We run short passenger flights over our own lakeside sites and build our own equipment. We need a single-seat, battery-electric multicopter that flies itself.

1. Build 30 a year. Our shops and regular suppliers cover casting, forging, moulding, stamping, machining, fabrication, printing, heat treatment, finishing and electrical work. None of them lays up composites.
2. Carry one passenger of up to 80 kg and 1.70 m, with no flying skill, who can ask the craft to hover or land. Early flights carry a 20 kg seated figure instead.
3. Take-off mass with the passenger: 300 kg at most.
4. Hover at that mass on 52 kW or less, for 15 minutes, with a fifth of the charge left. Our chargers suit 89 V batteries, charged in place.
5. Ready to fly, fit within 4.8 m long and 4.3 m wide over the turning rotors, and 1.7 m high.
6. Fold by hand to go on a trailer 2.5 m wide. The craft must refuse to start unless everything that folds is locked.
7. The loss of one motor, motor controller or battery must leave a controlled landing possible.
8. Hold the passenger and seat in a 9 g forward stop.
9. Land at 1 m/s of sink on hard, level ground without damage. A harder landing may spoil only parts that can be replaced.
10. Keep the gas and flame of a failed battery out of the cabin, which needs fresh air of its own.
11. The passenger gets in and out without tools. The cabin opens from inside and outside, and a helper outside can cut the power.
12. Fly in dry weather at up to 40 °C.

## Design

**What the brief fixes**

At 300 kg the craft needs 2,943 N of lift. The payload leaves 220 kg for the empty craft, or 240 kg with the seated figure aboard. At 9 g, the passenger and a 6 kg seat pull forward with 86 × 9 × 9.81 = 7,600 N.

**Decisions**

1. **Twelve rotors on six arms.**
   - Six single rotors hover on about the same power, but one dead motor takes a whole arm. Twelve rotors side by side do not fit: three rows of three 1.4 m discs already fill 4.2 by 4.2 m.
   - I stack 1,400 mm rotors in six pairs. Neighbouring discs clear each other by 63 mm or more.
   - Each pair lifts 490 N through 1.54 m². The ideal power is 5.6 kW a pair, or 33.6 kW in all. Over 0.65 for blades and drives, that is 52 kW.

2. **Direct drive.**
   - At an estimated 1,900 rpm, each shaft needs about 4 kW, or 20 N m. The bought outrunners give 24 N m continuously and 45 N m at peak, so there is no gearbox. Two bearings in each motor carry the rotor.
   - At 38 rpm/V a motor makes 0.25 N m per amp. It therefore takes 96 A at 24 N m and 179 A at peak, against the controller's 120 and 200 A.

3. **Six batteries, each feeding two opposite arms.**
   - Six packs of 89 V and 35 Ah hold 18.7 kWh. Four fifths of that lasts 17 minutes at 52 kW.
   - Each pack drives one motor on each of two opposite arms, and these two turn opposite ways. Losing a pack leaves lift and yaw nearly balanced. The other ten motors then need 24 N m each at 300 kg.

4. **Arms that fold beside the pod.**
   - At peak torque a pair lifts 2 × 245 × 45/20 = 1,103 N. The longest arm stands 1,031 mm out of its root, so the moment there is 1,137 N m. A 70 × 65 mm carbon tube, bought ready-made, sees about 150 MPa there, with the root bolt's holes taken out of its section.
   - Each fold is a 7075 clevis and tongue with two 12 mm pins, one the hinge and one the lock. Two sensors watch the lock pin, one at its shank and one at its tip, because a pin can be in without its balls being set.
   - The cables cross on the hinge side and draw slack from two coils in the tube.

5. **A welded box inside a skin that carries only itself.**
   - A load-bearing skin would need composite lay-up or large double-curved metal tools. A tube frame would need separate walls against fire.
   - Two 2.5 mm aluminium keels, 180 mm apart and each in two lengths, run from nose to tail. The floor and bent plates close them into a box, and 80 mm cross tubes carry the arms through it.
   - With one middle arm at full lift, its cross tube sees about 65 MPa at the keel. Repeated loading of these welds must be tested.
   - The seat's four M8 screws go into 15 mm bars let into the keels. The pull acts 300 mm above the floor and the screws stand 320 mm apart, so each rear screw takes 3.6 kN.

6. **Skids that give before the frame.**
   - The skids are 40 × 1.5 mm hardened 42CrMo4 tube. Each leg swings on an M8 bolt against a polyurethane bush.
   - Collars, webs and ties spread the leg's moment into the box. A hard landing bends a skid, which can be unbolted. There is no damper.

7. **A cabin sealed from the packs.**
   - The cabin is a welded tub with the packs outside it, behind silica mats. Each pack's burst disc opens into a stainless pipe through the belly.
   - Two fans cool the packs. A third feeds the cabin through its own duct.
   - The bulkhead behind the seat is also the firewall in front of the electronics.

8. **A canopy that slides forward.**
   - Hinged at one sill and opened 90°, its crown would lie about 1.19 m out and 1.09 m up, among the middle rotors.
   - It slides 790 mm on two profile rails instead. A knob opens the latch from outside, and a cable button from inside.

9. **No single broken control wire stops the craft.**
   - Two stop loops run by separate routes, and either one holds all six contactors in. Three flight computers vote, and every arm has a data lead to each of two hubs.
   - The motors arm only with the canopy latched, the folds locked, the loops whole and the charge inlet empty. On the ground they stop if the canopy is unlatched.
   - The helper holds a radio stop. On the ground the rotors turn only while its signal reaches the flight computers; in flight it does nothing.

**How it is made at 30 a year**

- Frame sheets: laser-cut 5052, some bent, with tabs and slots that locate them for welding.
- Cross tubes: bent soft, aged, then bored 135 mm deep, because the arm stubs need a round seat.
- Skin: ABS, 2.6 mm, vacuum-formed and routed. Each side is three panels, which keeps the formers small.
- Fairings, cabin duct, canopy feet and handle: printed PA12, since each shape is needed only once or a few times a craft.
- Fold halves, saddles and motor plates: machined, as they set the rotors' alignment.
- Skids: bent soft, hardened, then coated.
- Canopy: formed acrylic, 5 mm thick.
- Bought: motors, controllers, rotors, packs, carbon tubes, profile rails, seat, switches and electronics.

**Order of assembly and service**

1. Slot and weld the keels, plates, cross tubes, leg bays and cabin tub.
2. Fit fans, duct, contactors, computers and looms while the frame is open.
3. Close the skin round the frame on rubber channels. Fit vent pipes, arm stubs, fairings and skids.
4. Lower in the packs, then screw down the deck. Fit screen, backup battery, hatch, seat and canopy.
5. Build the arms onto their stubs. Check motor order and both stop loops before the rotors go on.

The backup battery and converter fuses lie under a hatch. To reach the packs, canopy, seat and deck must come off. That is slow, and it is the price of flanks without panels.

**Check against the brief**

- *Passenger's size:* headroom and leg room to be tested. There is about 0.93 m from cushion to glazing, and a 1.70 m person sits about 0.89 m tall. Some sit taller, and only 40 mm is left; if that is too little, the canopy's crown must rise. A helmet may not fit.
- *Passenger's requests:* a button on the right sill asks for hover, and for landing if pressed again; its software is to be tested.
- *Take-off mass:* missed.
  - Estimated groups in kg: shell 21, frame 37, canopy 20, skids 8, seat and screen 7, packs 75, electronics 5, arms 66, rotors 19, cables 20. That is 278 kg empty and 358 kg with the passenger.
  - The 20 kg figure brings it to an estimated 298 kg, so close to the limit that the finished craft must be weighed. At best it is fit for the figure, not for an adult. Trimming will not find 58 kg, nor will a carbon structure alone: shell and frame weigh no more than that together. Every group needs a new target, and the carbon an outside maker.
- *Power and endurance:* to be tested at 300 kg, where the calculation gives 17 minutes but 52 kW, right at the limit. Missed at 40 °C, where thinner air raises that to about 54 kW: this needs more efficient rotors or less than 300 kg. Missed with the passenger: about 67 kW and 13 minutes. Each motor then needs 24 N m, which leaves no continuous margin. All this needs the lower mass.
- *Charging:* met in place and voltage, as one inlet charges all six 89 V packs in the craft.
- *Flying size:* met, at 4.37 × 3.90 × 1.54 m against 4.8 × 4.3 × 1.7 m.
- *Trailer:* missed by hand alone, as the middle rotors, left on as stowed, need 3.2 m. With those four unscrewed the craft is about 2.3 m wide. To need no tools, they must turn lengthwise once folded; clearance to the rear motors is to be worked out.
- *Locked before start:* sensors and an arming rule are provided; the software is to be tested.
- *One failure:* to be tested. With 80 kg aboard, ten motors need 29 N m each, which they can give only briefly. How long they can, and how long a landing takes, has to be worked out; at 300 kg they need all of their continuous 24 N m.
- *9 g seat load:* screws sized, at 3.6 kN against the 21 kN proof load of an M8 of class 8.8; seat and frame to be tested.
- *Landing:* estimated elastic to 1.3–1.5 m/s; to be tested, as is whether a harder one spoils the skids alone.
- *Battery fire:* missed. Separate air paths are provided, but the cabin's inlet lies 0.3 m from a vent pipe; a place for it that stays clear of the gas, in hover and on the ground, has to be worked out. The aluminium firewall and the sheets over the packs (deck, hatch and the tray behind the seat) start to melt near 600 °C. Silica mats therefore cover most of the firewall above the floor, its door, the hatch, and the tray's underside and back; the firewall is to be tested with them. The deck, the firewall's foot below the floor, the tray's sides and the cabin walls above their mats are still bare: how mats can close round the switches, charge inlet, ribs and cable ways there has to be worked out. Only epoxy holds the mats, and it fails in a fire: those under the hatch and the tray would drop. All mats need sealed steel rivets with wide washers as well.
- *Access and outside stop:* latch and stop switch met with the rotors at rest; getting in through an opening of only about 450 mm is to be tested. On front arms 40 mm shorter, the discs would reach 15 mm into the canopy's way, and in its last 90 mm it would push aside a blade that has stopped pointing at it. As they are, the discs clear it by about 18 mm. As the stop switch lies among the rotors, the helper first stops these with the radio stop, which is to be tested.
- *Heat:* hover power missed, as above; all else to be tested at 40 °C.
- *Volume:* the processes suit 30 a year; not costed.

The lower front rotors turn only 0.46 m above the ground, so people must stay clear until they stop. The craft flies only between fenced pads, and on the ground an unlatched canopy stops the rotors.

The model that follows doesn't have the lower mass, middle rotors that turn lengthwise, the moved inlet, the mats that are still missing or the rivets that hold mats in a fire. I hold back every flight until fire safety is put right and the rotor stops are tested, and any adult for the mass and the open tests too.

design.py (build123d, millimetres) builds the pieces and their assembly, and ends with product, the parts list, where each made piece names the folder of its shop programs. Its other words: bodies: what moves as one, the first standing still; joins: how the copies of a body hold; joints: a tree, each at 0 in the pose drawn; stops: copies that meet at the end of a range; followers: pushed along until they touch; cables: drawn only; order: each copy with the way it comes from, and how far; show: about six seconds of the product at work; carries: the load of its use; yearly: how many are made in a year; spec: the ratings, loads, sizes and flows of such a product; drives: what moves each axis; tools: tool points with their payload; balances: it walks, flies, swims or balances. Part 1 of 5:

FILE: design.py
import functools
import math

from build123d import *


# x runs from nose to tail and is 0 at the middle motors; the craft's right side is +y.
LOW = (Align.CENTER, Align.CENTER, Align.MIN)
HIGH = (Align.CENTER, Align.CENTER, Align.MAX)
CUT = Mode.SUBTRACT


def sin(a):
    return math.sin(math.radians(a))


def cos(a):
    return math.cos(math.radians(a))


def tan(a):
    return math.tan(math.radians(a))


# ---------------------------------------------------------------- the pod's lines
# x, keel z, chine y and z, beam y and z, crown z, the fin's half thickness and its rise above the crown
POD = [
    (-1490, 670, 0, 670, 0, 670, 670, 0, 0),
    (-1454, 600, 60, 622, 84, 666, 722, 6, 0),
    (-1349, 498, 124, 545, 167, 656, 799, 12, 0),
    (-1180, 402, 203, 488, 255, 645, 920, 18, 0),
    (-955, 316, 297, 455, 338, 629, 1076, 24, 0),
    (-686, 246, 380, 428, 401, 614, 1229, 26, 0),
    (-386, 209, 428, 403, 437, 605, 1346, 26, 0),
    (-70, 209, 426, 402, 444, 612, 1404, 26, 0),
    (246, 272, 383, 444, 425, 675, 1406, 26, 0),
    (546, 383, 316, 527, 381, 773, 1353, 26, 0),
    (815, 515, 245, 632, 316, 854, 1265, 24, 36),
    (1040, 643, 178, 727, 240, 903, 1174, 22, 88),
    (1209, 750, 116, 806, 160, 928, 1099, 19, 130),
    (1314, 820, 58, 856, 80, 941, 1052, 14, 156),
    (1350, 848, 16, 876, 24, 945, 1036, 7.5, 150),
]
FIN = [(2.8, 0), (1.6, 0.03), (1.15, 0.2), (1, 0.6), (0.85, 0.95), (0.4, 1), (0, 1)]  # its flank: share of thickness, share of rise
NOSE, TAIL = -1488, 1346
CHINE = 6  # the chine's place among a section's points
SKIN, GLAZING = 2.6, 5
SPLICES, SPLICE_GAP = (-60, 600), 0.2  # each side is three panels that fit the former and the router; their joints are filled and painted over
# A scallop in each flank, which ends in a slanted step; in rows under the sill: where along the sill the step stands, and how deep it is
SCALLOP = [(728, -4), (745, 3), (763, 6), (781, 6), (799, 6), (816, 6), (831, 5.8), (842, 5.3), (849, 4.4), (853, 3), (855, 1), (856, -1.5), (857, -4)]
SCALLOP_TOP, SCALLOP_ROW, SCALLOP_FRONT, SCALLOP_STEP = 12, 16, 465, 14
BOND, LEG_BOND = 0.08, 0.2  # glue lines against the shell
SEAM_GAP, BEDDING = 0.6, 0.3  # filler between the halves, the gasket under the deck
TAPE_W, TAPE_T, NOSE_FILL = 50, 0.5, 12  # the straps inside the shell's joints, whose resin fills the nose's tip
EDGE_GAP, EDGE_GRIP, CHANNEL_W = 5, 5, 12  # the frame stands clear of the skin, and rubber channels take up the difference

# The deck's face runs back along the sill, and up as the cabin's rear wall: (length, 0) or (turn, radius)
SILL_START, SILL_SLOPE = (-1450, 786), 6
SILL = [(1240, 0), (56, 660), (50, 0), (65, 180), (420, 0)]
DECK_T = 1.5
CANOPY_GAP = 4


def pod_row(t):
    """The pod's lines at t, which counts rows from the nose."""
    k = min(int(t), len(POD) - 2)
    first = (POD[1][0], *(2 * a - b for a, b in zip(POD[0][1:], POD[1][1:])))
    last = (POD[-2][0], *(2 * a - b for a, b in zip(POD[-1][1:], POD[-2][1:])))
    s = t - k
    return [b + s * (c - a + s * (2 * a - 5 * b + 4 * c - d + s * (3 * (b - c) + d - a))) / 2 for a, b, c, d in zip(*[first, *POD, last][k:k + 4])]


def solve(f, lo, hi):
    """Where f changes its sign between lo and hi."""
    below = f(lo) < 0
    for _ in range(32):
        mid = (lo + hi) / 2
        lo, hi = (mid, hi) if (f(mid) < 0) == below else (lo, mid)
    return lo


@functools.cache
def pod_station(x):
    return solve(lambda t: pod_row(t)[0] - x, 0, len(POD) - 1)


@functools.cache
def pod_net(t):
    """The points that shape half a section, from keel to crown."""
    x, keel, cy, cz, by, bz, crown, fin, rise = pod_row(t)
    belly = [(cy * s, keel + (cz - keel) * s ** 2.4) for s in (0, 0.1, 0.3, 0.5, 0.7, 0.9, 1)]
    side = [(by - (by - cy) * s ** 2.4, bz - (bz - cz) * s) for s in (0.87, 0.62, 0.37, 0.12)]
    roof = lambda y: bz + (crown - bz) * math.sqrt(1 - (y / by) ** 1.9)
    arc = math.acos(FIN[0][0] * fin / by)
    upper = [(y, roof(y)) for y in (by * math.cos(arc * (k + 0.5) / 10.5) for k in range(10))]
    ridge = [(fin * f, roof(fin * max(f, 0.4)) + max(rise, 0) * h) for f, h in FIN]
    return [Vector(x, y, z) for y, z in belly + side + upper + ridge]


def pod_inset(t, wall):
    net, ahead, out = pod_net(t), pod_net(t + 0.001), []
    for k, (p, q) in enumerate(zip(net, ahead)):
        legs = [b - a for a, b in zip(net[max(k - 1, 0):k + 1], net[max(k, 1):k + 2])]
        m, n = ((q - p).cross(leg).normalized() for leg in (legs[0], legs[-1]))
        out.append(p + (m + n) * (wall / (1 + m.dot(n))))
    return out


@functools.cache
def pod_points(x, wall=0):
    """The same points at x, for a surface that lies wall inside the skin."""
    if not wall:
        return [Vector(x, p.Y, p.Z) for p in pod_net(pod_station(x))]
    nets = [pod_inset(pod_station(x + d), wall) for d in (-wall, 0, wall)]
    share = lambda p, three: math.prod((x - q.X) / (p.X - q.X) for q in three if q is not p)
    return [Vector(x, sum(p.Y * share(p, three) for p in three), sum(p.Z * share(p, three) for p in three)) for three in zip(*nets)]


def fair(points):
    spans = len(points) - 2
    return Edge.make_bspline(points, [0, 0, *range(spans + 1), spans, spans], 2)


def pod_point(x, wall, known, value, upper=True):
    """The point of the section at x whose "Y" or "Z" has that value, on the roof or on the belly."""
    p = pod_points(x, wall)
    curves = [fair(p[:CHINE + 1]), fair(p[CHINE:])]
    at = lambda u: curves[u > 1].position_at(u - (u > 1), PositionMode.PARAMETER)
    beam = 1 + (pod_row(pod_station(x))[5] - p[CHINE].Z) / curves[1].length
    span = (0, 2) if known == "Z" else (beam, 2) if upper else (0, beam)
    return at(solve(lambda u: getattr(at(u), known) - value, *span))


def stations(first, last, count):
    a, b = pod_station(first), pod_station(last)
    return [pod_row(a + (b - a) * k / count)[0] for k in range(count + 1)]


@functools.cache
def pod_half(wall=0):
    """The right half of the pod as a solid; with a wall, the room inside, which reaches past the middle."""
    sections = []
    for x in stations(NOSE + wall, TAIL - wall, 34):
        p = list(pod_points(x, wall))
        p[0], p[-1] = (Vector(x, -4 if wall > 0 else -2 * bool(wall), q.Z) for q in (p[0], p[-1]))
        sections.append(Face(Wire([fair(p[:CHINE + 1]), fair(p[CHINE:]), Edge.make_line(p[-1], p[0])])))
    with BuildPart() as half:
        loft(sections)
    return half.part


@functools.cache
def dome(wall=0):
    """The pod above its beam line, from side to side: what the canopy is cut from."""
    sections = []
    for x in stations(-1420 + wall, 480 - wall, 24):
        p = pod_points(x, wall)
        right = [*p[CHINE + 3:-len(FIN) + 1], p[-2]]
        arch = [*right, *(Vector(x, -q.Y, q.Z) for q in reversed(right))]
        sections.append(Face(Wire([fair(arch), Edge.make_line(arch[-1], arch[0])])))
    with BuildPart() as top:
        loft(sections)
    return top.part


def sill_ends():
    ends = [0]
    for size, radius in SILL:
        ends.append(ends[-1] + (math.radians(size) * radius if radius else size))
    return ends


def sill_at(s, off=0):
    """x, z and heading at s along the deck's face, off toward the canopy."""
    (x, z), heading = SILL_START, -SILL_SLOPE
    for (_, radius), a, b in zip(SILL, sill_ends(), sill_ends()[1:]):
        run = min(max(s - a, 0), b - a)
        turn = math.degrees(run / radius) if radius else 0
        chord = 2 * radius * sin(turn / 2) if radius else run
        x, z, heading = x + chord * cos(heading + turn / 2), z + chord * sin(heading + turn / 2), heading + turn
    return x - off * sin(heading), z + off * cos(heading), heading


@functools.cache
def above_sill(off):
    """All that lies more than off on the canopy's side of the deck's face."""
    ends, at = sill_ends(), lambda s: sill_at(s, off)[:2]
    with BuildPart() as space:
        with BuildSketch(Plane.XZ):
            with BuildLine():
                for (_, radius), a, b in zip(SILL, ends, ends[1:]):
                    ThreePointArc(at(a), at((a + b) / 2), at(b)) if radius else Line(at(a), at(b))
                Polyline(at(ends[-1]), (at(0)[0], at(ends[-1])[1]), at(0))
            make_face()
        extrude(amount=600, both=True)
    return space.part


# ---------------------------------------------------------------- arms and legs
# hub x, y and z, sweep (forward is +), hub to fold
STATIONS = {"front": (-1515, 1122, 615, 22, 610), "middle": (0, 1250, 1213, 26, 855), "rear": (1450, 1055, 945, -22, 610)}
SIDES = (-1, 1)  # left, right
ARMS = [(station, side) for station in STATIONS for side in SIDES]
TUBE_D, TUBE_TIP = 70, 40
TUBE_WALL = 2.5
CROSS_D, CROSS_WALL, CROSS_R, CROSS_REACH = 80, 5.3, 160, {22: 310, 26: 360}  # its reach by its sweep
STUB_SEAT_D, STUB_SEAT_L, ROOT_BOLT = 70.4, 135, 20  # bored after bending; the bolt's distance from the mouth
RING_L, RING_H = 140, 112  # the rings that close the keels' notches round a cross tube
PORT_D, PORT_PITCH = 25, {22: 11, 26: 11.15}  # four cable ways into a cross tube, degrees apart by its sweep

FOLD_L, FOLD_W, FOLD_H = 125, 122, 100  # each half's length from the pins
SLEEVE_D, SLEEVE_END, CONE_SLOPE = 82, 70, 0.75
SOCKET_D, SOCKET_FLOOR, FOLD_BORE = 70.2, 25, 64
TONGUE_H, TONGUE_PLAY, LUG, SHOULDER = 72, 0.2, 15, 17
PIN_D, PIN_Y, PIN_PLAY = 12, 46, 0.04
PIN_HEAD_D, PIN_HEAD_H, PIN_TIP = 18, 3, 5
CLIP_GROOVE, CLIP_D, CLIP_T = 9, 18.5, 1.1  # DIN 6799 9
SLEEVE_BOLT_X, SLEEVE_FLAT, SLEEVE_FLAT_W = 100, 40, 20
FOLD_GAP = 0.15  # lets the lock pin in before the tongue meets the slot's floor
FOLD_SWING = 90
POCKET_X, POCKET_FLOOR, POCKET_Z, POCKET_R = 21, 41.5, (3, 43), 8.5  # two pockets in each flank leave a rib between them
TOP_POCKET_X, TOP_POCKET_W = 26, 68  # and one lies in top and underside
BORE_R = 3  # the rounded mouth of the cable way
LOCK_TIP = 11  # how far the lock pin stands out of the lower ear, with its balls set
SENSOR_D, SENSOR_L, SENSOR_Z, SENSOR_PLAY, SENSOR_GAP = 4, 20, 24, 0.1, 0.5  # it sees that the lock pin is in the tongue
SQUARE_W, SQUARE_L, SQUARE_LEAD = 6, 20, 2  # the square sensors, which see the tips of lock pins and latch pin
HOLDER, HOLDER_Y, HOLDER_BOLTS, HOLDER_TAP, HOLDER_DRILL = (28, 28, 22), 38, (18, 62), 9.5, 11.5  # carries one under the clevis, on either side
LEAD_WAY_X, LEAD_WAY_D = 21, 3.5  # its lead's way into the clevis
LEAD_IN = 0.5
M4_CLEAR, M5_CLEAR, M6_CLEAR, M8_CLEAR = 4.5, 5.5, 6.6, 9

SADDLE_L, SADDLE_W, SADDLE_H, SADDLE_GAP, FLANGE_TOP = 56, 120, 72, 1, 15
SADDLE_FOOT, LEG_OUT, LEG_IN, LEG_KNEE, LEG_FLOOR = 39, 36, 22, 50, 43
SADDLE_R, SADDLE_EYE_D, SADDLE_EYE = 8.5, 10, (28, 36)
CLAMP_X, CLAMP_Y = 17, 52
PLATE_D, PLATE_T, PLATE_BORE = 120, 6, 48
EAR_T, EAR_W, EAR_H, EAR_PLAY = 6, 76, 20, 0.1
EAR_Y, EAR_Z, EAR_TAP, EAR_DRILL = 29, 61, 14, 18
FOOT_HOLES = (42, 88)  # the motor's foot pattern

MOTOR_Z = SADDLE_H + PLATE_T
MOTOR_D, MOTOR_H, BELL_Z = 175, 60, 15
TEETH, POLES = 36, 42
PILOT_D, PILOT_H, HUB_CIRCLE = 16, 4, 36
SPACER_D, SPACER_H, HUB_D, HUB_H, CAP_D, CAP_H = 50, 14, 60, 14, 58, 5
PILOT_PLAY = 0.06
# radius, chord, pitch angle, thickness
BLADE = [(18, 40, 0, 10), (45, 46, 4, 9), (90, 68, 14, 10), (150, 95, 18, 10), (230, 105, 16, 10), (330, 102, 13, 9), (440, 92, 10, 7), (550, 77, 8, 6), (650, 60, 7, 4), (700, 46, 6, 3)]
UPPER_HAND = (1, -1, -1, 1, 1, -1)  # by arm: 1 turns anticlockwise seen from above
AZIMUTHS = ((112, 15), (67, 150), (62, 26), (45, 148), (20, 171), (105, 150))  # by arm, upper and lower

CONTROLLER_X, CONTROLLER_L, CONTROLLER_W, CONTROLLER_H, CONTROLLER_BASE = -250, 200, 44, 100, 11
COLLAR_PITCH, COLLAR_T, COLLAR_W, COLLAR_H, COLLAR_D, COLLAR_BORE, COLLAR_Z = 160, 10, 88, 70, 84, 70.4, 26
COLLAR_TAP, COLLAR_DRILL = 11, 14
LAMP_W, LAMP_H = 20, 48

SKID_D, SKID_R = 40, 160
SKID_WALL = 1.5
SKID_Y, SKID_FRONT, SKID_REAR = 555, -850, 590  # where the legs' lines meet the runner's
SKID_CANT, LEG_LEAN = 39, 23
LEG_L, LEG_BOLT, LEG_BOLT_WAY = 745, 16, 24
LEG_SOCKET_D, LEG_SOCKET_BORE, LEG_SOCKET_L, LEG_NECK_D, LEG_NECK_L = 64, 42, 135, 54, 28
LEG_BUSH_D, LEG_BUSH_L, LEG_BUSH_TIGHT, LEG_ROOM_D, LEG_ROOM_L = 56, 45, 0.4, 52, 100  # each leg swings on its bolt against a rubber bush
WEB_T, WEB_GAP, WEB_LOW, WEB_KNEE, WEB_TOE, WEB_HIGH, WEB_PORT = 6, 76, -16, (150, -8), 16, 84, (130, 44)  # a web on each side of the sockets
LEG_COLLARS, LEG_COLLAR_L, LEG_COLLAR_PLAY = (38, 114), 42, 0.1  # from the socket's top; they take the leg's moment into the webs as a couple
TIE_PLAY = 0.1  # the legs' ties lie against the upper and lower edge of a window in each keel

# the fairings' end diameter, and their foot on the shell as seen from the side: x, z, half length, half height, slope
ARM_FAIRINGS = {"front": (92, -1160, 612, 115, 90, 0), "middle": (100, 494, 1208, 100, 92, 0), "rear": (92, 1075, 938, 160, 95, 0)}
LEG_FAIRINGS = {SKID_FRONT: (80, -1050, 450, 110, 68, -14), SKID_REAR: (80, 385, 410, 110, 60, 16)}
LEG_FAIRING_END = {SKID_FRONT: 370, SKID_REAR: 405}  # along the leg
FAIRING_WALL, FAIRING_LIP, FAIRING_GAP, FAIRING_TO_FOLD = 2, 10, 1.5, 130  # the gap round a stub is filled with sealant
LEG_GAP = 15  # a leg springs this far in its fairing's mouth
SHELL_SLOTS, SHELL_SLOT_W = [(-1171, 615, 116), (1118, 945, 140)], 88  # under the end fairings: x, z, length
SHELL_HOLES = [(562, 1223, 30), (463, 1216, 114), (503, 1225, 114), (-1094, 442, 98), (386, 392, 70)]  # under the others, square to the skin: x, z, diameter
# Air holes in the belly, in fields of so many along and across, from the first one's x and y; the gauze behind them is left off
VENT_D, VENT_PITCH = 32, 42
BAY_INLET, CABIN_INLET, BAY_OUTLET, TAIL_OUTLET = (-930, 122, 4, 2), (-722, 122, 3, 3), (10, 122, 4, 3), (650, 122, 4, 2)
AERIAL_X, AERIAL_Y, AERIAL_Z, AERIAL_L, AERIAL_D, AERIAL_STUD = 564, 228, 1262, 278, 18, 12
AERIAL_LUG_Z, AERIAL_LUG_W, AERIAL_PLAY, AERIAL_TAP = 1190, 24, 1, 6  # the aerials stand on the middle cross tube
WHIP_X, WHIP_Z, WHIP_L, WHIP_D = 675, 1010, 125, 8

# ---------------------------------------------------------------- frame, all
SHEET = 2.5
PANEL, THIN, BEND_R = 2, 1.5, 2  # floor and step; the cabin's tub and the plates that close the keels into a box
HOOP_S = sill_ends()[3] + math.radians(90 + SILL_SLOPE - SILL[1][0]) * SILL[3][1]  # where the rear wall stands upright, and is screwed to the hoop
KEEL_Y, NOSE_X, HOOP_X, TAIL_X = 90, -1230, sill_at(HOOP_S, -DECK_T)[0], 1187
PLATE = 4  # for plates with tapped holes, and the rings
TAB, SLOT_PLAY = 40, 0.4
FLOOR_Z, FLOOR_FRONT, WING_Y = 420, -970, 378
FLOOR_TABS = (-700, -470, 20)
KEEL_RISES, FLOOR_TAIL_W, STEP_Z = (-790, 260), 340, 610  # the keels rise through the floor, which runs on as their flange
NOSE_TABS, HOOP_TABS_FRONT, HOOP_TABS_REAR, TAIL_TABS = (520, 678), (440,), (580, 1285), (850, 1015)
BELLY = [(NOSE_X + SHEET, 464), (-955, 342), (-686, 270), (-386, 232), (-70, 232), (246, 295), (HOOP_X, 370)]
CONSOLE = [(KEEL_RISES[0], FLOOR_Z), (-862, 676), (-898, 704), (NOSE_X + SHEET, 704)]
TAIL_LINE = [(HOOP_X + SHEET, 372), (560, 414), (850, 566), (TAIL_X, 794)]
SPINE = [(TAIL_X, 1050), (815, 1225), (560, 1305), (HOOP_X + SHEET, 1325)]
KEEL_EYES = [(-820, 360, 32), (-690, 345, 45), (-495, 332, 52), (-320, 325, 56), (-140, 325, 56), (25, 335, 50), (200, 355, 35)]
SHELF_Z, SHELF_X, SHELF_L, SHELF_W = 640, 670, 320, 410
TAIL_EYES = [(555, 525, 52), (670, 562, 30)]
STRAP_EYE, TAIL_PLATE_EYES, SPINE_EYES = 90, (650, 770, 920, 1020, 1120), (630, 750, 880, 995, 1110)  # lightening holes, and where they lie
KEEL_WINDOWS = [[(488, SHELF_Z - PLATE), (850, SHELF_Z - PLATE), (890, 720), (488, 1110)], [(630, 1070), (950, 765), (965, 1060), (720, 1180)],
                [(1000, 715), (1150, 820), (1150, 870), (1000, 870)]]
RIB_XS, RIB_TAB_Y, RIB_LEADS = (-590, -230), 300, (335, 636)  # the bushed hole for the sill's leads: y, z
CABIN_Y, BACK_X, FOOT_RAKE = 237, 120, 9  # the cabin is a closed tub, with the packs outside it
RIB_Y = CABIN_Y + THIN
FLANGE_Y, FLANGE_FROM, FLANGE_TO, RELIEF = 272, 460, 1236, 2  # each wall's flange carries deck and rail
APRON_X, APRON_L, APRON_Z, APRON_PLAY, CORNER_GAP = 110, 74, 680, 0.5, 0.2  # closes the well over the rear packs
BEAM_XS, BEAM_LOW, BEAM_LAP, BEAM_TIP = (*RIB_XS, BACK_X), 320, 370, 12  # half-lapped into the keels, under the packs
FAN, FAN_T, FAN_PITCH, FAN_Y, FAN_Z = 120, 38, 105, 316, 545
CABIN_FAN = (CABIN_INLET[0] + VENT_PITCH, CABIN_INLET[1] + VENT_PITCH)  # under the floor, on the right
GRILLE_D, GRILLE_RINGS = 8, ((31, 16), (42, 22), (53, 28))  # holes that bear a heel and keep fingers out; each ring's radius and count
DUCT_W, DUCT_T, DUCT_GAP = 130, 2, 1.5  # a bead of sealant closes the duct's gap to the skin
PLUG_D = 90  # the way to the lidar
# Below the rear wall's line the hoop is a firewall between packs and shelf: a screwed door, and bushed ways whose leads are potted with fire-stop
DOOR_W, DOOR_Z, DOOR_LAP, DOOR_T = 380, (685, 955), 18, 1
WAY_Z, TUNNEL_WAYS, PACK_WAYS, PACK_WAY_Z = 397, (0, 30, 60), (290, 260, 230), 775
BAY_WAY, WALL_WAY, STEP_WAY = (335, 735), (336, 856), (120, 640)  # y, z

PACK_L, PACK_W, PACK_H, PACK_EAR = 300, 130, 170, 17
PACKS = [(x, side * 307, 0) for x in (-409, -49) for side in SIDES] + [(190, side * 171, side * 90) for side in SIDES]
BURST_X, BURST_D, BURST_SEAT = 40, 52, 2.4  # each pack's burst disc lies in its underside, over a pipe that leads out through the belly
PIPE_D, PIPE_WALL, PIPE_WAY, PIPE_PROUD = 32, 0.5, 38, 2
MAT_T, SIDE_MAT, BACK_MAT = 3, (335, 210), (470, 250)  # fire mats between packs and cabin
DOOR_MAT, APRON_MAT, FIREWALL_MAT, MAT_IN, MAT_WAY = (408, 270), (460, 48), (423, 990), 10, 32  # the firewall's from z to z; the hatch's margin; the holes round cable ways
NUT_HOLE, NUT_HEAD = 9, 1.5  # M6 rivet nut
CLINCH_HOLE = 6.4  # M5 clinch nut
CONTACTORS = [(x, side * 155) for x in (545, 610, 675) for side in SIDES]
CONTACTOR_D, CONTACTOR_H, CONTACTOR_PITCH = 46, 58, 60
BOX_X, BOX_Y, BOX_L, BOX_W, BOX_PITCH = 772, 150, 80, 60, 92  # the converters
BAR_X, BAR_Y, BAR_L, BAR_W, BAR_H, BAR_PITCH = 610, 214, 150, 26, 24, 162  # the return bars
HUB_X, HUB_Y, CAN_L, CAN_W, CAN_H, CAN_PITCH = 586, 266, 120, 50, 30, 132  # the CAN hubs
BACKUP_X, BACKUP_H = 340, 60  # the backup battery stands under the hatch
FUSE_Y, FUSE_L, FUSE_W, FUSE_H = 60, 40, 22, 24  # and the converters' fuses beside it
EAR = 4  # the mounting ears of bought units
TRAY_X, TRAY_L, TRAY_W, TRAY_HOLES, BUFFER_H = 600, 160, 140, (136, 116), 15
COMPUTER_L, COMPUTER_W, COMPUTER_H, COMPUTER_PITCH = 84, 44, 22, 48
BOARD_X, BOARD_L, BOARD_W, BOARD_T, BOARD_HOLES = 760, 124, 160, 1.6, (112, 148)
CHANNELS = {"A": -1, "B": 1}  # each channel keeps to one side of board and craft
PLUGS = {"backup": (52, 0), "fan cabin": (34, 0), **{f"coil {k}": (-52, SIDES[k % 2] * (55 - 22 * (k // 2))) for k in range(6)}, **{f"computer {k}": (-4, 22 * (k - 1)) for k in range(3)},
         **{f"{name} {channel}": (x, side * y) for channel, side in CHANNELS.items()
            for name, x, y in (("converter", 51, 57), ("key", 38, 71), ("hub", 16, 71), ("fan", -2, 71), ("stop", -18, 71), ("rescue", -34, 71))}}
STANDOFF_L, STANDOFF_STUD = 10, 6
LIDAR_X, LIDAR_Z, LIDAR_D, LIDAR_PITCH = -280, 250, 30, 64

# ---------------------------------------------------------------- cockpit: s runs along the deck's face
DECK = Pos(SILL_START[0], 0, SILL_START[1]) * Rot(0, SILL_SLOPE, 0)
WELL_FRONT, WELL_REAR, WELL_W, WELL_R = 450, 1650, 470, 70
HATCH_FROM, HATCH_TO, HATCH_W, HATCH_R, HATCH_LAP = 1690, 1905, 400, 30, 28  # behind the seat, over backup battery and fuses
EXHAUST_S, EXHAUST_Y, EXHAUST_D, EXHAUST_PITCH, EXHAUST_ROWS = 2105, 0, 20, 27, (3, 8)  # the cabin's air leaves behind the headrest, over the firewall
WALL_SLOT = (2345, -152, 32, 8)  # s, y, length, width
SEAL_FROM, SEAL_W, SEAL_T = 1990, 22, 7  # a hollow section, squeezed by 3, which takes up the glazing's growth in the sun
SILL_SEAL_W, SILL_SEAL_T = 18, 5.5  # round the nose and along the sills, under the glazing's edge
RAIL_Y, RAIL_FRONT, RAIL_REAR, RAIL_H = 280, 420, 1418, 52
RAIL_T, RAIL_R, RAIL_TOP, RAIL_BASE, RAIL_BASE_END, RAIL_HEEL = 3, 4, 18, 36, 1230, (9, 27)
RAIL_BOLTS, RAIL_BOLT_Y, HOOP_BOLT_Y = (480, 720, 960, 1200), 254, 300
GUIDE_Z, GUIDE_FRONT, GUIDE_REAR = 28, 450, 1370
GUIDE_SCREWS = [480, *(550 + 100 * k for k in range(9))]
GUIDE_W, GUIDE_H, CARRIAGE_L, CARRIAGE_W, CARRIAGE_H, CARRIAGE_HOLES = 15, 10, 42, 32, 16, (20, 25)  # miniature profile rail 15
CARRIAGE_S, CARRIAGE_PITCH, CANOPY_TRAVEL = 1301, 58, 790  # two carriages a side; fully open, the canopy clears the front discs by 18
STOP_S = CARRIAGE_S - CANOPY_TRAVEL - (CARRIAGE_PITCH + CARRIAGE_L) / 2 - 3.5
ANGLE_L, ANGLE_W, ANGLE_H, ANGLE_T, ANGLE_GAP = 100, 165, 53, 8, 4.5  # from the carriages over the rail to the glazing
FOOT_T, FOOT_LIP, FOOT_PLAY, FOOT_LEAD_IN = 12, 9, 0.4, 2  # each foot is a jaw round its angle's tip, and holds the canopy up and down
FOOT_PIN_D, FOOT_PIN_GRIP, FOOT_HOLE, FOOT_PIN_Y, FOOT_PIN_PITCH = 6, 30, 6.1, 400, 76  # with its four pins pulled, the canopy slides forward off the angles
HANDLE_S, HANDLE_Y, HANDLE_Z, HANDLE_GRIP, HANDLE_T = 1520, 355, 190, 110, 20  # inside the glazing on the right
BRAKE_L, BRAKE_W, BRAKE_T = 50, 10, 6  # felt, squeezed by a quarter on the rail's top
SHOE_FRONT, SHOE_REAR, SHOE_Y, SHOE_SOLE, SHOE_LIP, SHOE_RAMP = 424, 500, 283, 8, 14, (26, 10)
LATCH_S, LATCH_Y, LATCH_HOLE = 440, 301, 18
LATCH_THREAD, LATCH_PIN, LATCH_TIP, LATCH_TRAVEL, ROD_D = 14, 8, 28, 10, 6  # the pin is out of the rail after 7
LATCH_SENSE, SWITCH_LEAD = 0.8, (395, -225)  # from the pin to the sensor inside the left rail; its lead's way through the deck
RELEASE_Y, RELEASE_BLOCK, RELEASE_PITCH, RELEASE_LEAD, LEAD_HOLE = 252, (32, 12, 36), 20, (400, -120), 8  # opens the latch from the seat
KEY_S, KEY_Y, PANEL_HOLE, BARREL_L = 1910, -336, 22.3, 12
BUTTON_SS, BUTTON_Y = (920, 990, 1060), 335  # stop, release and land buttons on the right sill
GUARD_R, GUARD_H, COVER_T, COVER_HINGE, COVER_SWING = 26, 42, 3, (-30, 0, 44), 90  # the stop button lies under a flap
INLET_S, INLET_Y, INLET_D = 1840, 300, 40  # the charge inlet, on the right of the rear wall
RESCUE_X, RESCUE_Z = 660, 800  # a stop switch on the right flank behind the firewall, for helpers
SCREEN_X, SCREEN_Z, SCREEN_W, SCREEN_H, SCREEN_LEAN = -635, 728, 230, 175, 9
SCREEN_BOLTS = [(SCREEN_X, side * 50) for side in SIDES]
# the seat's spine: x, z, the way its face looks (0 is forward, 90 up), half width, bolster, thickness
SEAT = [(-450, 454, 97, 190, 50, 22), (-390, 449, 94, 210, 80, 22), (-250, 448, 90, 222, 125, 22), (-105, 460, 72, 225, 125, 26), (-20, 525, 40, 227, 112, 42),
        (25, 640, 20, 228, 100, 45), (68, 790, 15, 228, 85, 45), (98, 905, 12, 232, 68, 45), (114, 985, 10, 188, 42, 45), (124, 1045, 8, 138, 26, 50),
        (133, 1115, 6, 128, 20, 50), (137, 1150, 6, 95, 8, 34)]
CUSHION_Z = 455  # 950 under the glazing's crown
SEAT_XS, SEAT_Y, SEAT_FOOT, SEAT_BAR = (-400, -80), 110, 8, (25, 260, 15)  # the seat is bolted to two bars that are let into the keels
SEAT_BOLTS = [(x, side * SEAT_Y) for x in SEAT_XS for side in SIDES]


def facing(at, z_dir, x_dir=None):
    return Plane(origin=at, z_dir=z_dir, x_dir=x_dir).location


def arm_place(station, side):
    """Origin where the motors' axis meets the arm's, x outward along the arm."""
    x, y, z, swept, _ = STATIONS[station]
    return Pos(x, side * y, z) * Rot(0, 0, side * (90 + swept))


def apex(station):
    """Where the axes of a pair of arms meet."""
    x, y, z, swept, _ = STATIONS[station]
    return Vector(x + y * tan(swept), 0, z)


def skid_place(side):
    return facing((SKID_FRONT, side * SKID_Y, SKID_D / 2), (0, -cos(SKID_CANT), -side * sin(SKID_CANT)), (1, 0, 0))


def leg_place(corner, side, along):
    """z runs up the leg, x lies in the skid's plane and points aft."""
    return skid_place(side) * Pos(corner - SKID_FRONT, 0, 0) * facing((-along * sin(LEG_LEAN), along * cos(LEG_LEAN), 0), (-sin(LEG_LEAN), cos(LEG_LEAN), 0), (cos(LEG_LEAN), sin(LEG_LEAN), 0))


def web_place(corner):
    """x across the craft, y up the plane of both legs, origin level with the sockets' lower ends."""
    low, high = (Vector(p.X, 0, p.Z) for p in (leg_place(corner, 1, t).position for t in (LEG_L - LEG_SOCKET_L, LEG_L)))
    return facing(low, Vector(0, 1, 0).cross(high - low), (0, 1, 0))


def collar_place(corner, side, down):
    """z runs up the leg, x points inboard between the webs."""
    place = leg_place(corner, side, LEG_L - down)
    axis = place.z_axis.direction
    return facing(place.position, axis, axis.cross(web_place(corner).z_axis.direction) * -side)


def deck_place(s, y, off=0):
    """z stands square on the deck's face, x runs aft along it."""
    x, z, heading = sill_at(s, off)
    return facing((x, y, z), (-sin(heading), 0, cos(heading)), (cos(heading), 0, sin(heading)))


def half_width(x, z, wall=0):
    return pod_point(x, wall, "Z", z).Y


def turned(*points):
    """An outline of radius and height, to revolve about z."""
    with BuildSketch(Plane.XZ) as outline:
        Polygon(*points, align=None)
    return outline.sketch


# ================================================================ skin
@functools.cache
def scallop(wall=0):
    """What the scallop takes from the right flank; with a wall, from the room inside."""
    sections, proud = [], SCALLOP[0][1]
    for k, (step, deep) in enumerate(SCALLOP):
        floor = [(SCALLOP_FRONT + (step - SCALLOP_STEP - SCALLOP_FRONT) * n / 5, proud + (deep - proud) * share) for n, share in enumerate((0, 0.55, 0.8, 0.95, 1, 1))]
        points = []
        for s, sunk in (*floor, (step + wall / 2, deep), (step + wall / 2 + SCALLOP_STEP, proud)):
            x, z, _ = sill_at(s, -SCALLOP_TOP - k * SCALLOP_ROW)
            points.append(Vector(x, half_width(x, z, wall) - sunk, z))
        back = Wire.make_polygon([points[-1], *(p + Vector(0, 60, 0) for p in (points[-1], points[0])), points[0]], close=False)
        sections.append(Face(Wire([fair(points), *back.edges()])))
    with BuildPart() as hollow:
        loft(sections)
    return hollow.part


@functools.cache
def pod_flank(wall=0):
    with BuildPart() as half:
        add(pod_half(wall))
        add(scallop(wall), mode=CUT)
    return half.part


@functools.cache
def shell_side(side):
    with BuildPart() as right:
        add(pod_flank())
        fillet(right.faces().filter_by(Plane.YZ).sort_by(Axis.X)[-1].edges().sort_by(Axis.Y)[1:], SKIN)  # the trailing edge
        add(pod_flank(SKIN), mode=CUT)
        add(above_sill(-DECK_T - BEDDING), mode=CUT)
        Box(4000, SEAM_GAP, 4000, mode=CUT)
        add(shell_holes(side), mode=CUT)
        add(belly_holes(), mode=CUT)
    return right.part


def shell_panel(side, k):
    """Counted from the nose."""
    with BuildPart() as panel:
        add(shell_side(side))
        for x, end in panel_ends(k):
            split(bisect_by=Plane((x - end * SPLICE_GAP / 2, 0, 0), z_dir=(-end, 0, 0)))
    return handed(panel.part, side)


def panel_ends(k):
    """A panel's splices, each with the way that it faces."""
    return [(x, 1 if n == k else -1) for n, x in enumerate(SPLICES) if n in (k - 1, k)]


def handed(right, side):
    if side > 0:
        return right
    with BuildPart() as left:
        add(right)
        mirror(about=Plane.XZ, mode=Mode.REPLACE)
    return left.part


def flank_hole(side):
    """For the whip aerial on the left, and the rescue switch on the right: x, z, diameter."""
    return (WHIP_X, WHIP_Z, AERIAL_STUD + 0.5) if side < 0 else (RESCUE_X, RESCUE_Z, PANEL_HOLE)


def skin_place(x, z, side=1):
    """On the skin, with z square to it and outward."""
    at, ahead, above = (Vector(p.X, side * p.Y, p.Z) for p in (pod_point(x + dx, 0, "Z", z + dz) for dx, dz in ((0, 0), (1, 0), (0, 1))))
    return facing(at, (above - at).cross(ahead - at) * side, ahead - at)


def shell_holes(side):
    with BuildPart() as pins:
        with BuildSketch(Plane.XZ.offset(-110)):
            for x, z, length in SHELL_SLOTS:
                with Locations((x, z)):
                    SlotOverall(length, SHELL_SLOT_W)
        extrude(amount=-400)
        for x, z, d in (*SHELL_HOLES, flank_hole(side)):
            with Locations(skin_place(x, z)):
                Cylinder(d / 2, 60)
    return pins.part


VENTS = [(x + i * VENT_PITCH, y + j * VENT_PITCH) for x, y, along, across in (BAY_INLET, CABIN_INLET, BAY_OUTLET, TAIL_OUTLET) for i in range(along) for j in range(across)]
BURSTS = [(x + BURST_X * cos(turn), y + BURST_X * sin(turn)) for x, y, turn in PACKS]
LIDAR_HOLE = LIDAR_D + 5
BELLY_HOLES = [(LIDAR_X, 0, LIDAR_HOLE), *((x, y, VENT_D) for x, y in VENTS), *((x, y, PIPE_D + 3) for x, y in BURSTS if y > 0)]


def belly_z(x, y, wall=0):
    return pod_point(x, wall, "Y", max(abs(y), 1), False).Z


@functools.cache
def belly_holes():
    with BuildPart() as pins:
        for x, y, d in BELLY_HOLES:
            with Locations((x, y, belly_z(x, y))):
                Cylinder(d / 2, 80)
    return pins.part


def make_seam_tape():
    """Laps the joint of the halves on the inside, from the deck's front edge round belly and fin to the rear wall."""
    with BuildPart() as tape:
        add(pod_half(SKIN + BOND))
        Box(4000, TAPE_W / 2, 4000, align=(Align.CENTER, Align.MIN, Align.CENTER), mode=Mode.INTERSECT)
        add(pod_half(SKIN + BOND + TAPE_T).split(Plane.YZ.offset(NOSE + NOSE_FILL)), mode=CUT)
        add(above_sill(-DECK_T - 1), mode=CUT)
        add(belly_holes(), mode=CUT)
        mirror(about=Plane.XZ)
    return tape.part


@functools.cache
def splice_tape(x):
    """Laps the joint of two panels on the inside."""
    with BuildPart() as tape:
        add(pod_half(SKIN + BOND))
        with Locations((x, TAPE_W / 2 + 1, 0)):
            Box(TAPE_W, 500, 1500, align=(Align.CENTER, Align.MIN, Align.MIN), mode=Mode.INTERSECT)
        add(pod_half(SKIN + BOND + TAPE_T), mode=CUT)
        add(above_sill(-DECK_T - 1), mode=CUT)
    return tape.part


def make_front_left_splice():
    return handed(splice_tape(SPLICES[0]), -1)


def make_front_right_splice():
    return splice_tape(SPLICES[0])


def make_rear_left_splice():
    return handed(splice_tape(SPLICES[1]), -1)


def make_rear_right_splice():
    return splice_tape(SPLICES[1])


def make_left_shell():
    return shell_panel(-1, 0)


def make_right_shell():
    return shell_panel(1, 0)


def make_left_waist_shell():
    return shell_panel(-1, 1)


def make_right_waist_shell():
    return shell_panel(1, 1)


def make_left_tail_shell():
    return shell_panel(-1, 2)


def make_right_tail_shell():
    return shell_panel(1, 2)


@functools.cache
def fairing(end, axis, mouth, d, x, z, long, high, slope):
    """A bell that leaves a tube at its end and blends into the right side of the shell."""
    end, axis = Vector(end), Vector(axis)
    aft = (Vector(1, 0, 0) - axis * axis.X).normalized()
    up = aft.cross(axis)
    turns = [k * 360 / 28 for k in range(28)]
    circle = lambda r, back=0: [end - axis * back + (aft * cos(a) + up * sin(a)) * r for a in turns]
    foot = lambda k: [pod_point(x + k * long * cos(a), 0, "Z", z + k * (high * sin(a) + long * cos(a) * tan(slope))) for a in turns]
    rim, root = [p + axis * 1.6 for p in foot(1)], [p + axis * 9 for p in foot(0.62)]
    flank = lambda a, b, c: [[p * (1 - t) ** 2 + q * (2 * t * (1 - t)) + r * t ** 2 for p, q, r in zip(a, b, c)] for t in (0, 0.2, 0.4, 0.6, 0.8, 1)]
    outside = flank(circle(d / 2), root, rim)
    inside = flank(circle(d / 2 - FAIRING_WALL, FAIRING_LIP), [p + axis * 7 for p in foot(0.62 - FAIRING_WALL / high)], [p - axis * 6 for p in foot(0.97)])
    lip = [circle(mouth / 2, back) for back in (0, FAIRING_LIP)]
    skin = lambda *rings: Shell.make_loft([Wire(Edge.make_spline(ring, periodic=True, parameters=list(range(29)))) for ring in rings]).faces()
    faces = [*skin(*outside), *skin(outside[-1], inside[-1]), *skin(*inside), *skin(inside[0], lip[1]), *skin(*lip), *skin(lip[0], outside[0])]
    return Solid(Shell(faces)).fix()


@functools.cache
def arm_fairing(station):
    place = arm_place(station, 1) * Pos(-STATIONS[station][4] - FAIRING_TO_FOLD, 0, 0)
    with BuildPart() as bell:
        add(fairing(tuple(place.position), tuple(place.x_axis.direction), TUBE_D + 2 * FAIRING_GAP, *ARM_FAIRINGS[station]))
        if station == "middle":
            with Locations((AERIAL_X, AERIAL_Y, AERIAL_Z - AERIAL_PLAY)):
                Cylinder(AERIAL_D / 2 + 4, 60, align=HIGH)
                Hole(AERIAL_STUD / 2 + AERIAL_PLAY, 60)
        add(pod_half(-BOND), mode=CUT)
    return bell.part


@functools.cache
def leg_fairing(corner):
    place = leg_place(corner, 1, LEG_FAIRING_END[corner])
    with BuildPart() as bell:
        add(fairing(tuple(place.position), tuple(-place.z_axis.direction), SKID_D + 2 * LEG_GAP, *LEG_FAIRINGS[corner]))
        add(pod_half(-LEG_BOND), mode=CUT)
    return bell.part


def make_front_left_fairing():
    return handed(arm_fairing("front"), -1)


def make_front_right_fairing():
    return arm_fairing("front")


def make_middle_left_fairing():
    return handed(arm_fairing("middle"), -1)


def make_middle_right_fairing():
    return arm_fairing("middle")


def make_rear_left_fairing():
    return handed(arm_fairing("rear"), -1)


def make_rear_right_fairing():
    return arm_fairing("rear")


def make_front_left_leg_fairing():
    return handed(leg_fairing(SKID_FRONT), -1)


def make_front_right_leg_fairing():
    return leg_fairing(SKID_FRONT)


def make_rear_left_leg_fairing():
    return handed(leg_fairing(SKID_REAR), -1)


def make_rear_right_leg_fairing():
    return leg_fairing(SKID_REAR)


@functools.cache
def deck_edge(inset=0):
    """Round the deck, as s and y: where its underside meets the skin."""
    at = lambda s: sill_at(s, -DECK_T)[:2]
    over = lambda s: at(s)[1] - pod_points(at(s)[0], inset)[-1].Z
    first, last = solve(over, 0, 400), solve(over, 2200, sill_ends()[-1])
    spots = [first + (last - first) * (1 - cos(k * 4)) / 2 for k in range(1, 45)]
    right = [(s, half_width(*at(s), inset)) for s in spots]
    return [(first, 0), *((s, -y) for s, y in right), (last, 0), *reversed(right)]


def rounded_edge(front, rear, width, r):
    """Round an opening or a cover on the deck, as s and y."""
    with BuildSketch() as shape:
        with Locations(((front + rear) / 2, 0)):
            RectangleRounded(rear - front, width, r)
    return [(p.X, p.Y) for p in shape.wire().positions([k / 120 for k in range(120)])]


def well_edge():
    return rounded_edge(WELL_FRONT, WELL_REAR, WELL_W, WELL_R)


def hatch_edge(lap=0):
    return rounded_edge(HATCH_FROM - lap, HATCH_TO + lap, HATCH_W + 2 * lap, HATCH_R + lap / 4)


def on_deck(edge, low, high, keep_inside=True, sheet=None):
    """The layer from low to high over the deck's face, cut square along a closed edge."""
    rings = [Wire(Edge.make_spline([deck_place(s, y, off).position for s, y in edge], periodic=True, parameters=edge_run(edge))) for off in (low - 1, high + 1)]
    parts = (sheet or above_sill(low) - above_sill(high)).split(Shell.make_loft(rings, ruled=True).face(), Keep.ALL)
    return sorted(parts, key=lambda part: part.bounding_box().diagonal)[0 if keep_inside else -1]


def edge_run(edge):
    run = [0]
    for a, b in zip(edge, [*edge[1:], edge[0]]):
        run.append(run[-1] + math.dist(a, b))
    return run


RAIL_FEET = [(s, side * RAIL_BOLT_Y) for side in SIDES for s in RAIL_BOLTS]
HOOP_BOLTS = [(HOOP_S, side * HOOP_BOLT_Y) for side in SIDES]
RELEASE_BOLTS = [(LATCH_S + end * RELEASE_PITCH / 2, -RELEASE_Y) for end in SIDES]
HATCH_BOLTS = [(s, k * (HATCH_W / 2 - HATCH_R)) for s in (HATCH_FROM - HATCH_LAP / 2, HATCH_TO + HATCH_LAP / 2) for k in (-1, 0, 1)]
DECK_HOLES = [(KEY_S, KEY_Y, PANEL_HOLE), (INLET_S, INLET_Y, INLET_D + 0.5), *((s, BUTTON_Y, PANEL_HOLE) for s in BUTTON_SS), (*RELEASE_LEAD, LEAD_HOLE), (*SWITCH_LEAD, LEAD_HOLE),
              *((EXHAUST_S + i * EXHAUST_PITCH, EXHAUST_Y + j * EXHAUST_PITCH, EXHAUST_D) for i in range(EXHAUST_ROWS[0]) for j in range(EXHAUST_ROWS[1])),
              *((s, y, M5_CLEAR) for s, y in RAIL_FEET + HOOP_BOLTS + RELEASE_BOLTS), *((s, y, M4_CLEAR) for s, y in HATCH_BOLTS)]


def make_deck():
    """Deck and rear wall in one rolled sheet; it is screwed down on a dry gasket, and comes off for the packs, the shelf and the leg bolts."""
    with BuildPart() as deck:
        sheet = on_deck(deck_edge(), -DECK_T, 0)
        for opening in (well_edge(), hatch_edge()):
            sheet = on_deck(opening, -DECK_T, 0, False, sheet)
        add(sheet)
        for size in sorted({d for _, _, d in DECK_HOLES}):
            with Locations(*[deck_place(s, y) for s, y, d in DECK_HOLES if d == size]):
                Cylinder(size / 2, 6 * DECK_T, mode=CUT)
        with BuildSketch(deck_place(*WALL_SLOT[:2])):
            SlotOverall(*WALL_SLOT[2:], rotation=90)
        extrude(amount=2 * DECK_T, both=True, mode=CUT)
    return deck.part


def make_hatch():
    with BuildPart() as hatch:
        add(on_deck(hatch_edge(HATCH_LAP), 0, DECK_T))
        with Locations(*[deck_place(s, y) for s, y in HATCH_BOLTS]):
            Cylinder(M4_CLEAR / 2, 4 * DECK_T, mode=CUT)
    return hatch.part


def make_hatch_fire_mat():
    with BuildPart() as mat:
        add(on_deck(hatch_edge(-MAT_IN), -MAT_T, 0))
    return mat.part


SEAL_JOINT = Plane(deck_place(SEAL_FROM, 0) * Rot(0, 90, 0))


def make_seal():
    # A hollow section, drawn solid
    with BuildPart() as seal:
        add(on_deck(deck_edge(SEAL_W), 0, SEAL_T, False, on_deck(deck_edge(), 0, SEAL_T)))
        split(bisect_by=SEAL_JOINT, keep=Keep.TOP)
    return seal.part


def make_sill_seal():
    # A hollow section, drawn solid
    edge, sections = deck_edge(), []
    for k in range(0, -len(edge) // 2, -1):
        (s, y), run = edge[k], Vector(edge[k - 1]) - Vector(edge[k + 1])
        if s < SEAL_FROM + 100:
            sections.append(deck_place(s, y) * facing((0, 0, 0), run, (-run.Y, run.X, 0)) * Pos(-SILL_SEAL_W / 2, SILL_SEAL_T / 2) * Rectangle(SILL_SEAL_W, SILL_SEAL_T))
    with BuildPart() as seal:
        loft(sections)
        split(bisect_by=SEAL_JOINT, keep=Keep.BOTTOM)
        mirror(about=Plane.XZ)
    return seal.part


@functools.cache
def make_canopy():
    with BuildPart() as canopy:
        with Locations(DECK.inverse()):
            add(dome())
            add(above_sill(CANOPY_GAP), mode=Mode.INTERSECT)
            add(dome(GLAZING), mode=CUT)
        with Locations(facing((LATCH_S, -LATCH_Y, GUIDE_Z), (0, 1, 0))):
            Cylinder(LATCH_HOLE / 2, 60, mode=CUT)
    return canopy.part


# ================================================================ frame
def inside_shell(x, gap=EDGE_GAP):
    """The room within the shell at x, less a gap all round: y across, z up."""
    right = [Vector(p.Y, p.Z) for p in pod_points(x, SKIN + gap)]
    roof = right[CHINE:-len(FIN) + 1]
    across = lambda points: [*points, *(Vector(-p.X, p.Y) for p in reversed(points))]
    belly = right[CHINE:0:-1]
    return Face(Wire([fair(across(belly)), fair(across(roof))]))


def slots(*centres):
    with BuildSketch() as cut:
        with Locations(*[(side * KEEL_Y, z) for z in centres for side in SIDES]):
            Rectangle(SHEET + SLOT_PLAY, TAB + SLOT_PLAY)
    return cut.sketch


def tube_notch(station):
    """The keel's notch for a cross tube, open the way the arms sweep."""
    swept, at = STATIONS[station][3], apex(station)
    high = CROSS_D / 2 + SLOT_PLAY / 2
    with BuildSketch() as notch:
        with Locations((at.X - (KEEL_Y - SHEET / 2) * tan(swept), at.Z + SLOT_PLAY / 2 - 0.05)):
            Ellipse(high / cos(swept), high)
            Rectangle(200, 2 * high, align=(Align.MAX if swept > 0 else Align.MIN, Align.CENTER))
    return notch.sketch


def tube_ring(swept):
    """Its bore is long enough for the tube to pass at its sweep."""
    high, skew = CROSS_D / 2 + SLOT_PLAY / 2, PLATE * tan(swept)
    with BuildPart() as ring:
        with BuildSketch():
            Ellipse(RING_L / 2, RING_H / 2)
            with Locations(*[(end * skew / 2, 0) for end in SIDES]):
                Ellipse(high / cos(swept), high, mode=CUT)
            Rectangle(skew, 2 * high, mode=CUT)
        extrude(amount=PLATE)
    return ring.part


def make_end_tube_ring():
    return tube_ring(STATIONS["front"][3])


def make_middle_tube_ring():
    return tube_ring(STATIONS["middle"][3])

WEBS = [web_place(corner) * Pos(0, 0, end * (WEB_GAP + WEB_T) / 2) for corner in (SKID_FRONT, SKID_REAR) for end in SIDES]
# Two ties run from collar to collar and close each pair of webs to a box; they end on the collars' upper inboard edges
UPPER_TIE, LOWER_TIE = ((web_place(SKID_FRONT).inverse() * collar_place(SKID_FRONT, 1, down) * Pos(LEG_COLLAR_L, 0, WEB_T / 2)).position for down in LEG_COLLARS)


def make_front_keel():
    with BuildPart() as keel:
        with BuildSketch():
            Polygon(*BELLY, (HOOP_X, STEP_Z), (KEEL_RISES[1], STEP_Z), *((x, FLOOR_Z - PANEL) for x in reversed(KEEL_RISES)), *CONSOLE, align=None)
            with Locations(*[(NOSE_X + SHEET / 2, z) for z in NOSE_TABS], *[(HOOP_X + SHEET / 2, z) for z in HOOP_TABS_FRONT]):
                Rectangle(SHEET, TAB)
            with Locations(*[(x, FLOOR_Z - PANEL / 2) for x in FLOOR_TABS]):
                Rectangle(TAB, PANEL)
            with Locations(*[(x + SHEET / 2, BEAM_LAP) for x in BEAM_XS]):
                Rectangle(SHEET + SLOT_PLAY, 100, align=(Align.CENTER, Align.MIN), mode=CUT)
            with Locations(*[(x, FLOOR_Z - PANEL) for x in SEAT_XS]):
                Rectangle(SEAT_BAR[0] + SLOT_PLAY, 2 * SEAT_BAR[2], mode=CUT)
            add(tube_notch("front"), mode=CUT)
            for web in WEBS:
                middle, up = (web * Pos(0, (WEB_LOW + WEB_HIGH + SLOT_PLAY) / 2 - 0.05, 0)).position, web.y_axis.direction
                with Locations((middle.X, middle.Z)):
                    Rectangle(WEB_HIGH - WEB_LOW + SLOT_PLAY, WEB_T + SLOT_PLAY, rotation=math.degrees(math.atan2(up.Z, up.X)), mode=CUT)
            for bay in map(web_place, (SKID_FRONT, SKID_REAR)):
                middle, up = (bay * Pos(0, (LOWER_TIE.Y + UPPER_TIE.Y) / 2, 0)).position, bay.y_axis.direction
                with Locations((middle.X, middle.Z)):
                    Rectangle(UPPER_TIE.Y - LOWER_TIE.Y + WEB_T + TIE_PLAY, WEB_GAP, rotation=math.degrees(math.atan2(up.Z, up.X)), mode=CUT)
            for x, z, r in KEEL_EYES:
                with Locations((x, z)):
                    Circle(r, mode=CUT)
        extrude(amount=SHEET)
    return keel.part


def window(*corners, r=18):
    with BuildSketch() as opening:
        Polygon(*corners, align=None)
        fillet(opening.vertices(), r)
    return opening.sketch


def make_rear_keel():
    with BuildPart() as keel:
        with BuildSketch():
            Polygon(*TAIL_LINE, *SPINE, align=None)
            with Locations(*[(HOOP_X + SHEET / 2, z) for z in HOOP_TABS_REAR], *[(TAIL_X + SHEET / 2, z) for z in TAIL_TABS]):
                Rectangle(SHEET, TAB)
            for cut in (tube_notch("middle"), tube_notch("rear"), *(window(*corners) for corners in KEEL_WINDOWS)):
                add(cut, mode=CUT)
            for x, z, r in TAIL_EYES:
                with Locations((x, z)):
                    Circle(r, mode=CUT)
        extrude(amount=SHEET)
    return keel.part


STRAP_W, STRAP_END = 2 * KEEL_Y - SHEET, 1.2  # a welding gap is left at each end
CONSOLE_PORT = (-1130, 150, 110, 30)  # for a hand at the front cable ways: x, length, width, corners


def strap_line(points):
    line = [Vector(p) for p in points]
    for end, near in ((0, 1), (-1, -2)):
        line[end] += (line[near] - line[end]).normalized() * STRAP_END
    return line


def strap(points, eyes=()):
    """A bent plate between the keels, flush with their edges."""
    with BuildPart() as plate:
        with BuildSketch(Plane.XZ):
            with BuildLine():
                FilletPolyline(*strap_line(points), radius=BEND_R + THIN)
                offset(amount=THIN, side=Side.LEFT)
            make_face()
        extrude(amount=STRAP_W / 2, both=True)
        for (x0, z0), (x1, z1) in zip(points, points[1:]):
            for x in eyes:
                if min(x0, x1) < x < max(x0, x1):
                    with Locations(facing((x, 0, z0 + (z1 - z0) * (x - x0) / (x1 - x0)), (z0 - z1, 0, x1 - x0))):
                        Cylinder(STRAP_EYE / 2, 4 * THIN, mode=CUT)
    return plate.part


def make_belly_plate():
    with BuildPart() as plate:
        add(strap(BELLY))
        with Locations((LIDAR_X, 0, 0)):
            Hole(LIDAR_HOLE / 2, 1000)
    return plate.part


def make_console_cover():
    with BuildPart() as cover:
        add(strap(CONSOLE))
        with BuildSketch():
            with Locations((CONSOLE_PORT[0], 0)):
                RectangleRounded(*CONSOLE_PORT[1:])
        extrude(amount=1000, mode=CUT)
    return cover.part


def make_tail_plate():
    return strap(TAIL_LINE, TAIL_PLATE_EYES)


def make_spine_plate():
    return strap(SPINE, SPINE_EYES)


BACKUP_BOLTS = [(BACKUP_X + end * (BOX_L + PACK_EAR) / 2, 0) for end in SIDES]
FUSE_BOLTS = [(BACKUP_X + end * (FUSE_L + PACK_EAR) / 2, side * FUSE_Y) for side in SIDES for end in SIDES]


def make_step():
    with BuildPart() as step:
        with BuildSketch():
            with Locations((KEEL_RISES[1], 0)):
                Rectangle(HOOP_X - KEEL_RISES[1], STRAP_W, align=(Align.MIN, Align.CENTER))
            with Locations(*BACKUP_BOLTS, *FUSE_BOLTS):
                Circle(NUT_HOLE / 2, mode=CUT)
        extrude(amount=PANEL)
    return step.part


def make_floor_beam():
    top = FLOOR_Z - PANEL
    right = [(KEEL_Y + 20, BEAM_LOW), (WING_Y - 8, top - BEAM_TIP), (WING_Y - 8, top)]
    with BuildPart() as beam:
        with BuildSketch():
            Polygon(*right, *((-y, z) for y, z in reversed(right)), align=None)
            with Locations(*[(side * KEEL_Y, BEAM_LAP) for side in SIDES]):
                Rectangle(SHEET + SLOT_PLAY, 100, align=(Align.CENTER, Align.MAX), mode=CUT)
            add(window((-72, 345), (72, 345), (72, 405), (-72, 405), r=12), mode=CUT)
        extrude(amount=SHEET)
    return beam.part


def make_seat_bar():
    with BuildPart() as bar:
        Box(*SEAT_BAR, align=HIGH)
        with Locations(*[(0, side * SEAT_Y) for side in SIDES]):
            Hole(4)  # M8
    return bar.part


@functools.cache
def deck_s(x):
    """Where the deck's underside passes x."""
    return solve(lambda s: sill_at(s, -DECK_T)[0] - x, 0, HOOP_S)


def under_deck(x):
    return sill_at(deck_s(x), -DECK_T)[1]


def deck_arc(start, end):
    """The deck's underside from one s to another, seen from the side."""
    return ThreePointArc(*(sill_at(s, -DECK_T)[:2] for s in (start, (start + end) / 2, end)), mode=Mode.PRIVATE)


def foot_top(front):
    """How far the footboard's face, from that place on the floor, rises to the deck."""
    return solve(lambda up: front[1] + up * cos(FOOT_RAKE) - under_deck(front[0] - up * sin(FOOT_RAKE)), 0, 400)


FOOT = (FLOOR_FRONT + 4, FLOOR_Z)
BEND_ZONE = BEND_R + THIN
SILL_LINE = Pos(SILL_START) * Rot(0, 0, -SILL_SLOPE)  # x is s, in a view from the side


def wall_outline():
    """The flat part of a cabin wall, seen from the side."""
    high = foot_top(FOOT)
    with BuildSketch() as outline:
        with BuildLine():
            add(deck_arc(sill_ends()[1], deck_s(BACK_X)))
            Polyline(sill_at(sill_ends()[1], -DECK_T)[:2], (FOOT[0] - high * sin(FOOT_RAKE), FOOT[1] + high * cos(FOOT_RAKE)), FOOT, (BACK_X, FLOOR_Z), sill_at(deck_s(BACK_X), -DECK_T)[:2])
        make_face()
        with Locations(SILL_LINE * Pos((FLANGE_FROM + FLANGE_TO) / 2, -DECK_T)):
            Rectangle(FLANGE_TO - FLANGE_FROM, 2 * BEND_ZONE, mode=CUT)
            with Locations(*[(end * (FLANGE_TO - FLANGE_FROM + RELIEF) / 2, 0) for end in SIDES]):
                Rectangle(RELIEF, 2 * (BEND_ZONE + RELIEF), mode=CUT)
    return outline.sketch


def flange(plane, reach):
    """The section of a bend and its leg: the sheet comes along -x on y = 0 and turns up to y = reach, outside on x = 0."""
    with BuildSketch(plane) as section:
        with BuildLine():
            CenterArc((BEND_ZONE, BEND_ZONE), BEND_ZONE, 180, 90)
            CenterArc((BEND_ZONE, BEND_ZONE), BEND_R, 180, 90)
            Line((BEND_ZONE, 0), (BEND_ZONE, THIN))
            Polyline((0, BEND_ZONE), (0, reach), (THIN, reach), (THIN, BEND_ZONE))
        make_face()
    return section.sketch


def cabin_wall():
    with BuildPart() as wall:
        with BuildSketch(Plane.XZ.offset(-CABIN_Y)):
            add(wall_outline())
        extrude(amount=-THIN)
        extrude(flange(Plane(DECK * facing((FLANGE_FROM, CABIN_Y, -DECK_T), (1, 0, 0), (0, 0, -1))), FLANGE_Y - CABIN_Y), FLANGE_TO - FLANGE_FROM, dir=DECK.x_axis.direction)
        with Locations(*[deck_place(s, RAIL_BOLT_Y) for s in RAIL_BOLTS]):
            Hole(CLINCH_HOLE / 2, 10)
    return wall.part


def make_left_cabin_wall():
    return handed(cabin_wall(), -1)


def make_right_cabin_wall():
    return cabin_wall()


def make_footboard():
    """Stands between the walls, astride the console."""
    high = foot_top((FOOT[0] + THIN * cos(FOOT_RAKE), FOOT[1] + THIN * sin(FOOT_RAKE)))
    with BuildPart() as board:
        with BuildSketch():
            Rectangle(2 * CABIN_Y, high, align=(Align.CENTER, Align.MIN))
            Rectangle(2 * KEEL_Y + SHEET + SLOT_PLAY, 2 * (CONSOLE[-1][1] - FLOOR_Z) / cos(FOOT_RAKE), mode=CUT)
        extrude(amount=THIN)
    return board.part


def make_cabin_back():
    """Its wings carry the deck, and let air and leads pass."""
    top = under_deck(BACK_X)
    right = [(WING_Y, FLOOR_Z), (WING_Y + 30, FLOOR_Z + 120), (WING_Y + 30, top), (CABIN_Y, top), (CABIN_Y, APRON_Z)]
    with BuildPart() as back:
        with BuildSketch():
            Polygon((0, FLOOR_Z), *right, (0, APRON_Z), align=None)
            add(window((RIB_Y + 12, FLOOR_Z + 30), (WING_Y - 15, FLOOR_Z + 30), (WING_Y + 10, top - 30), (RIB_Y + 12, top - 30)), mode=CUT)
            mirror(about=Plane.YZ)
        extrude(amount=THIN)
    return back.part


APRON_Y, APRON_END = CABIN_Y - APRON_PLAY, APRON_X + APRON_L
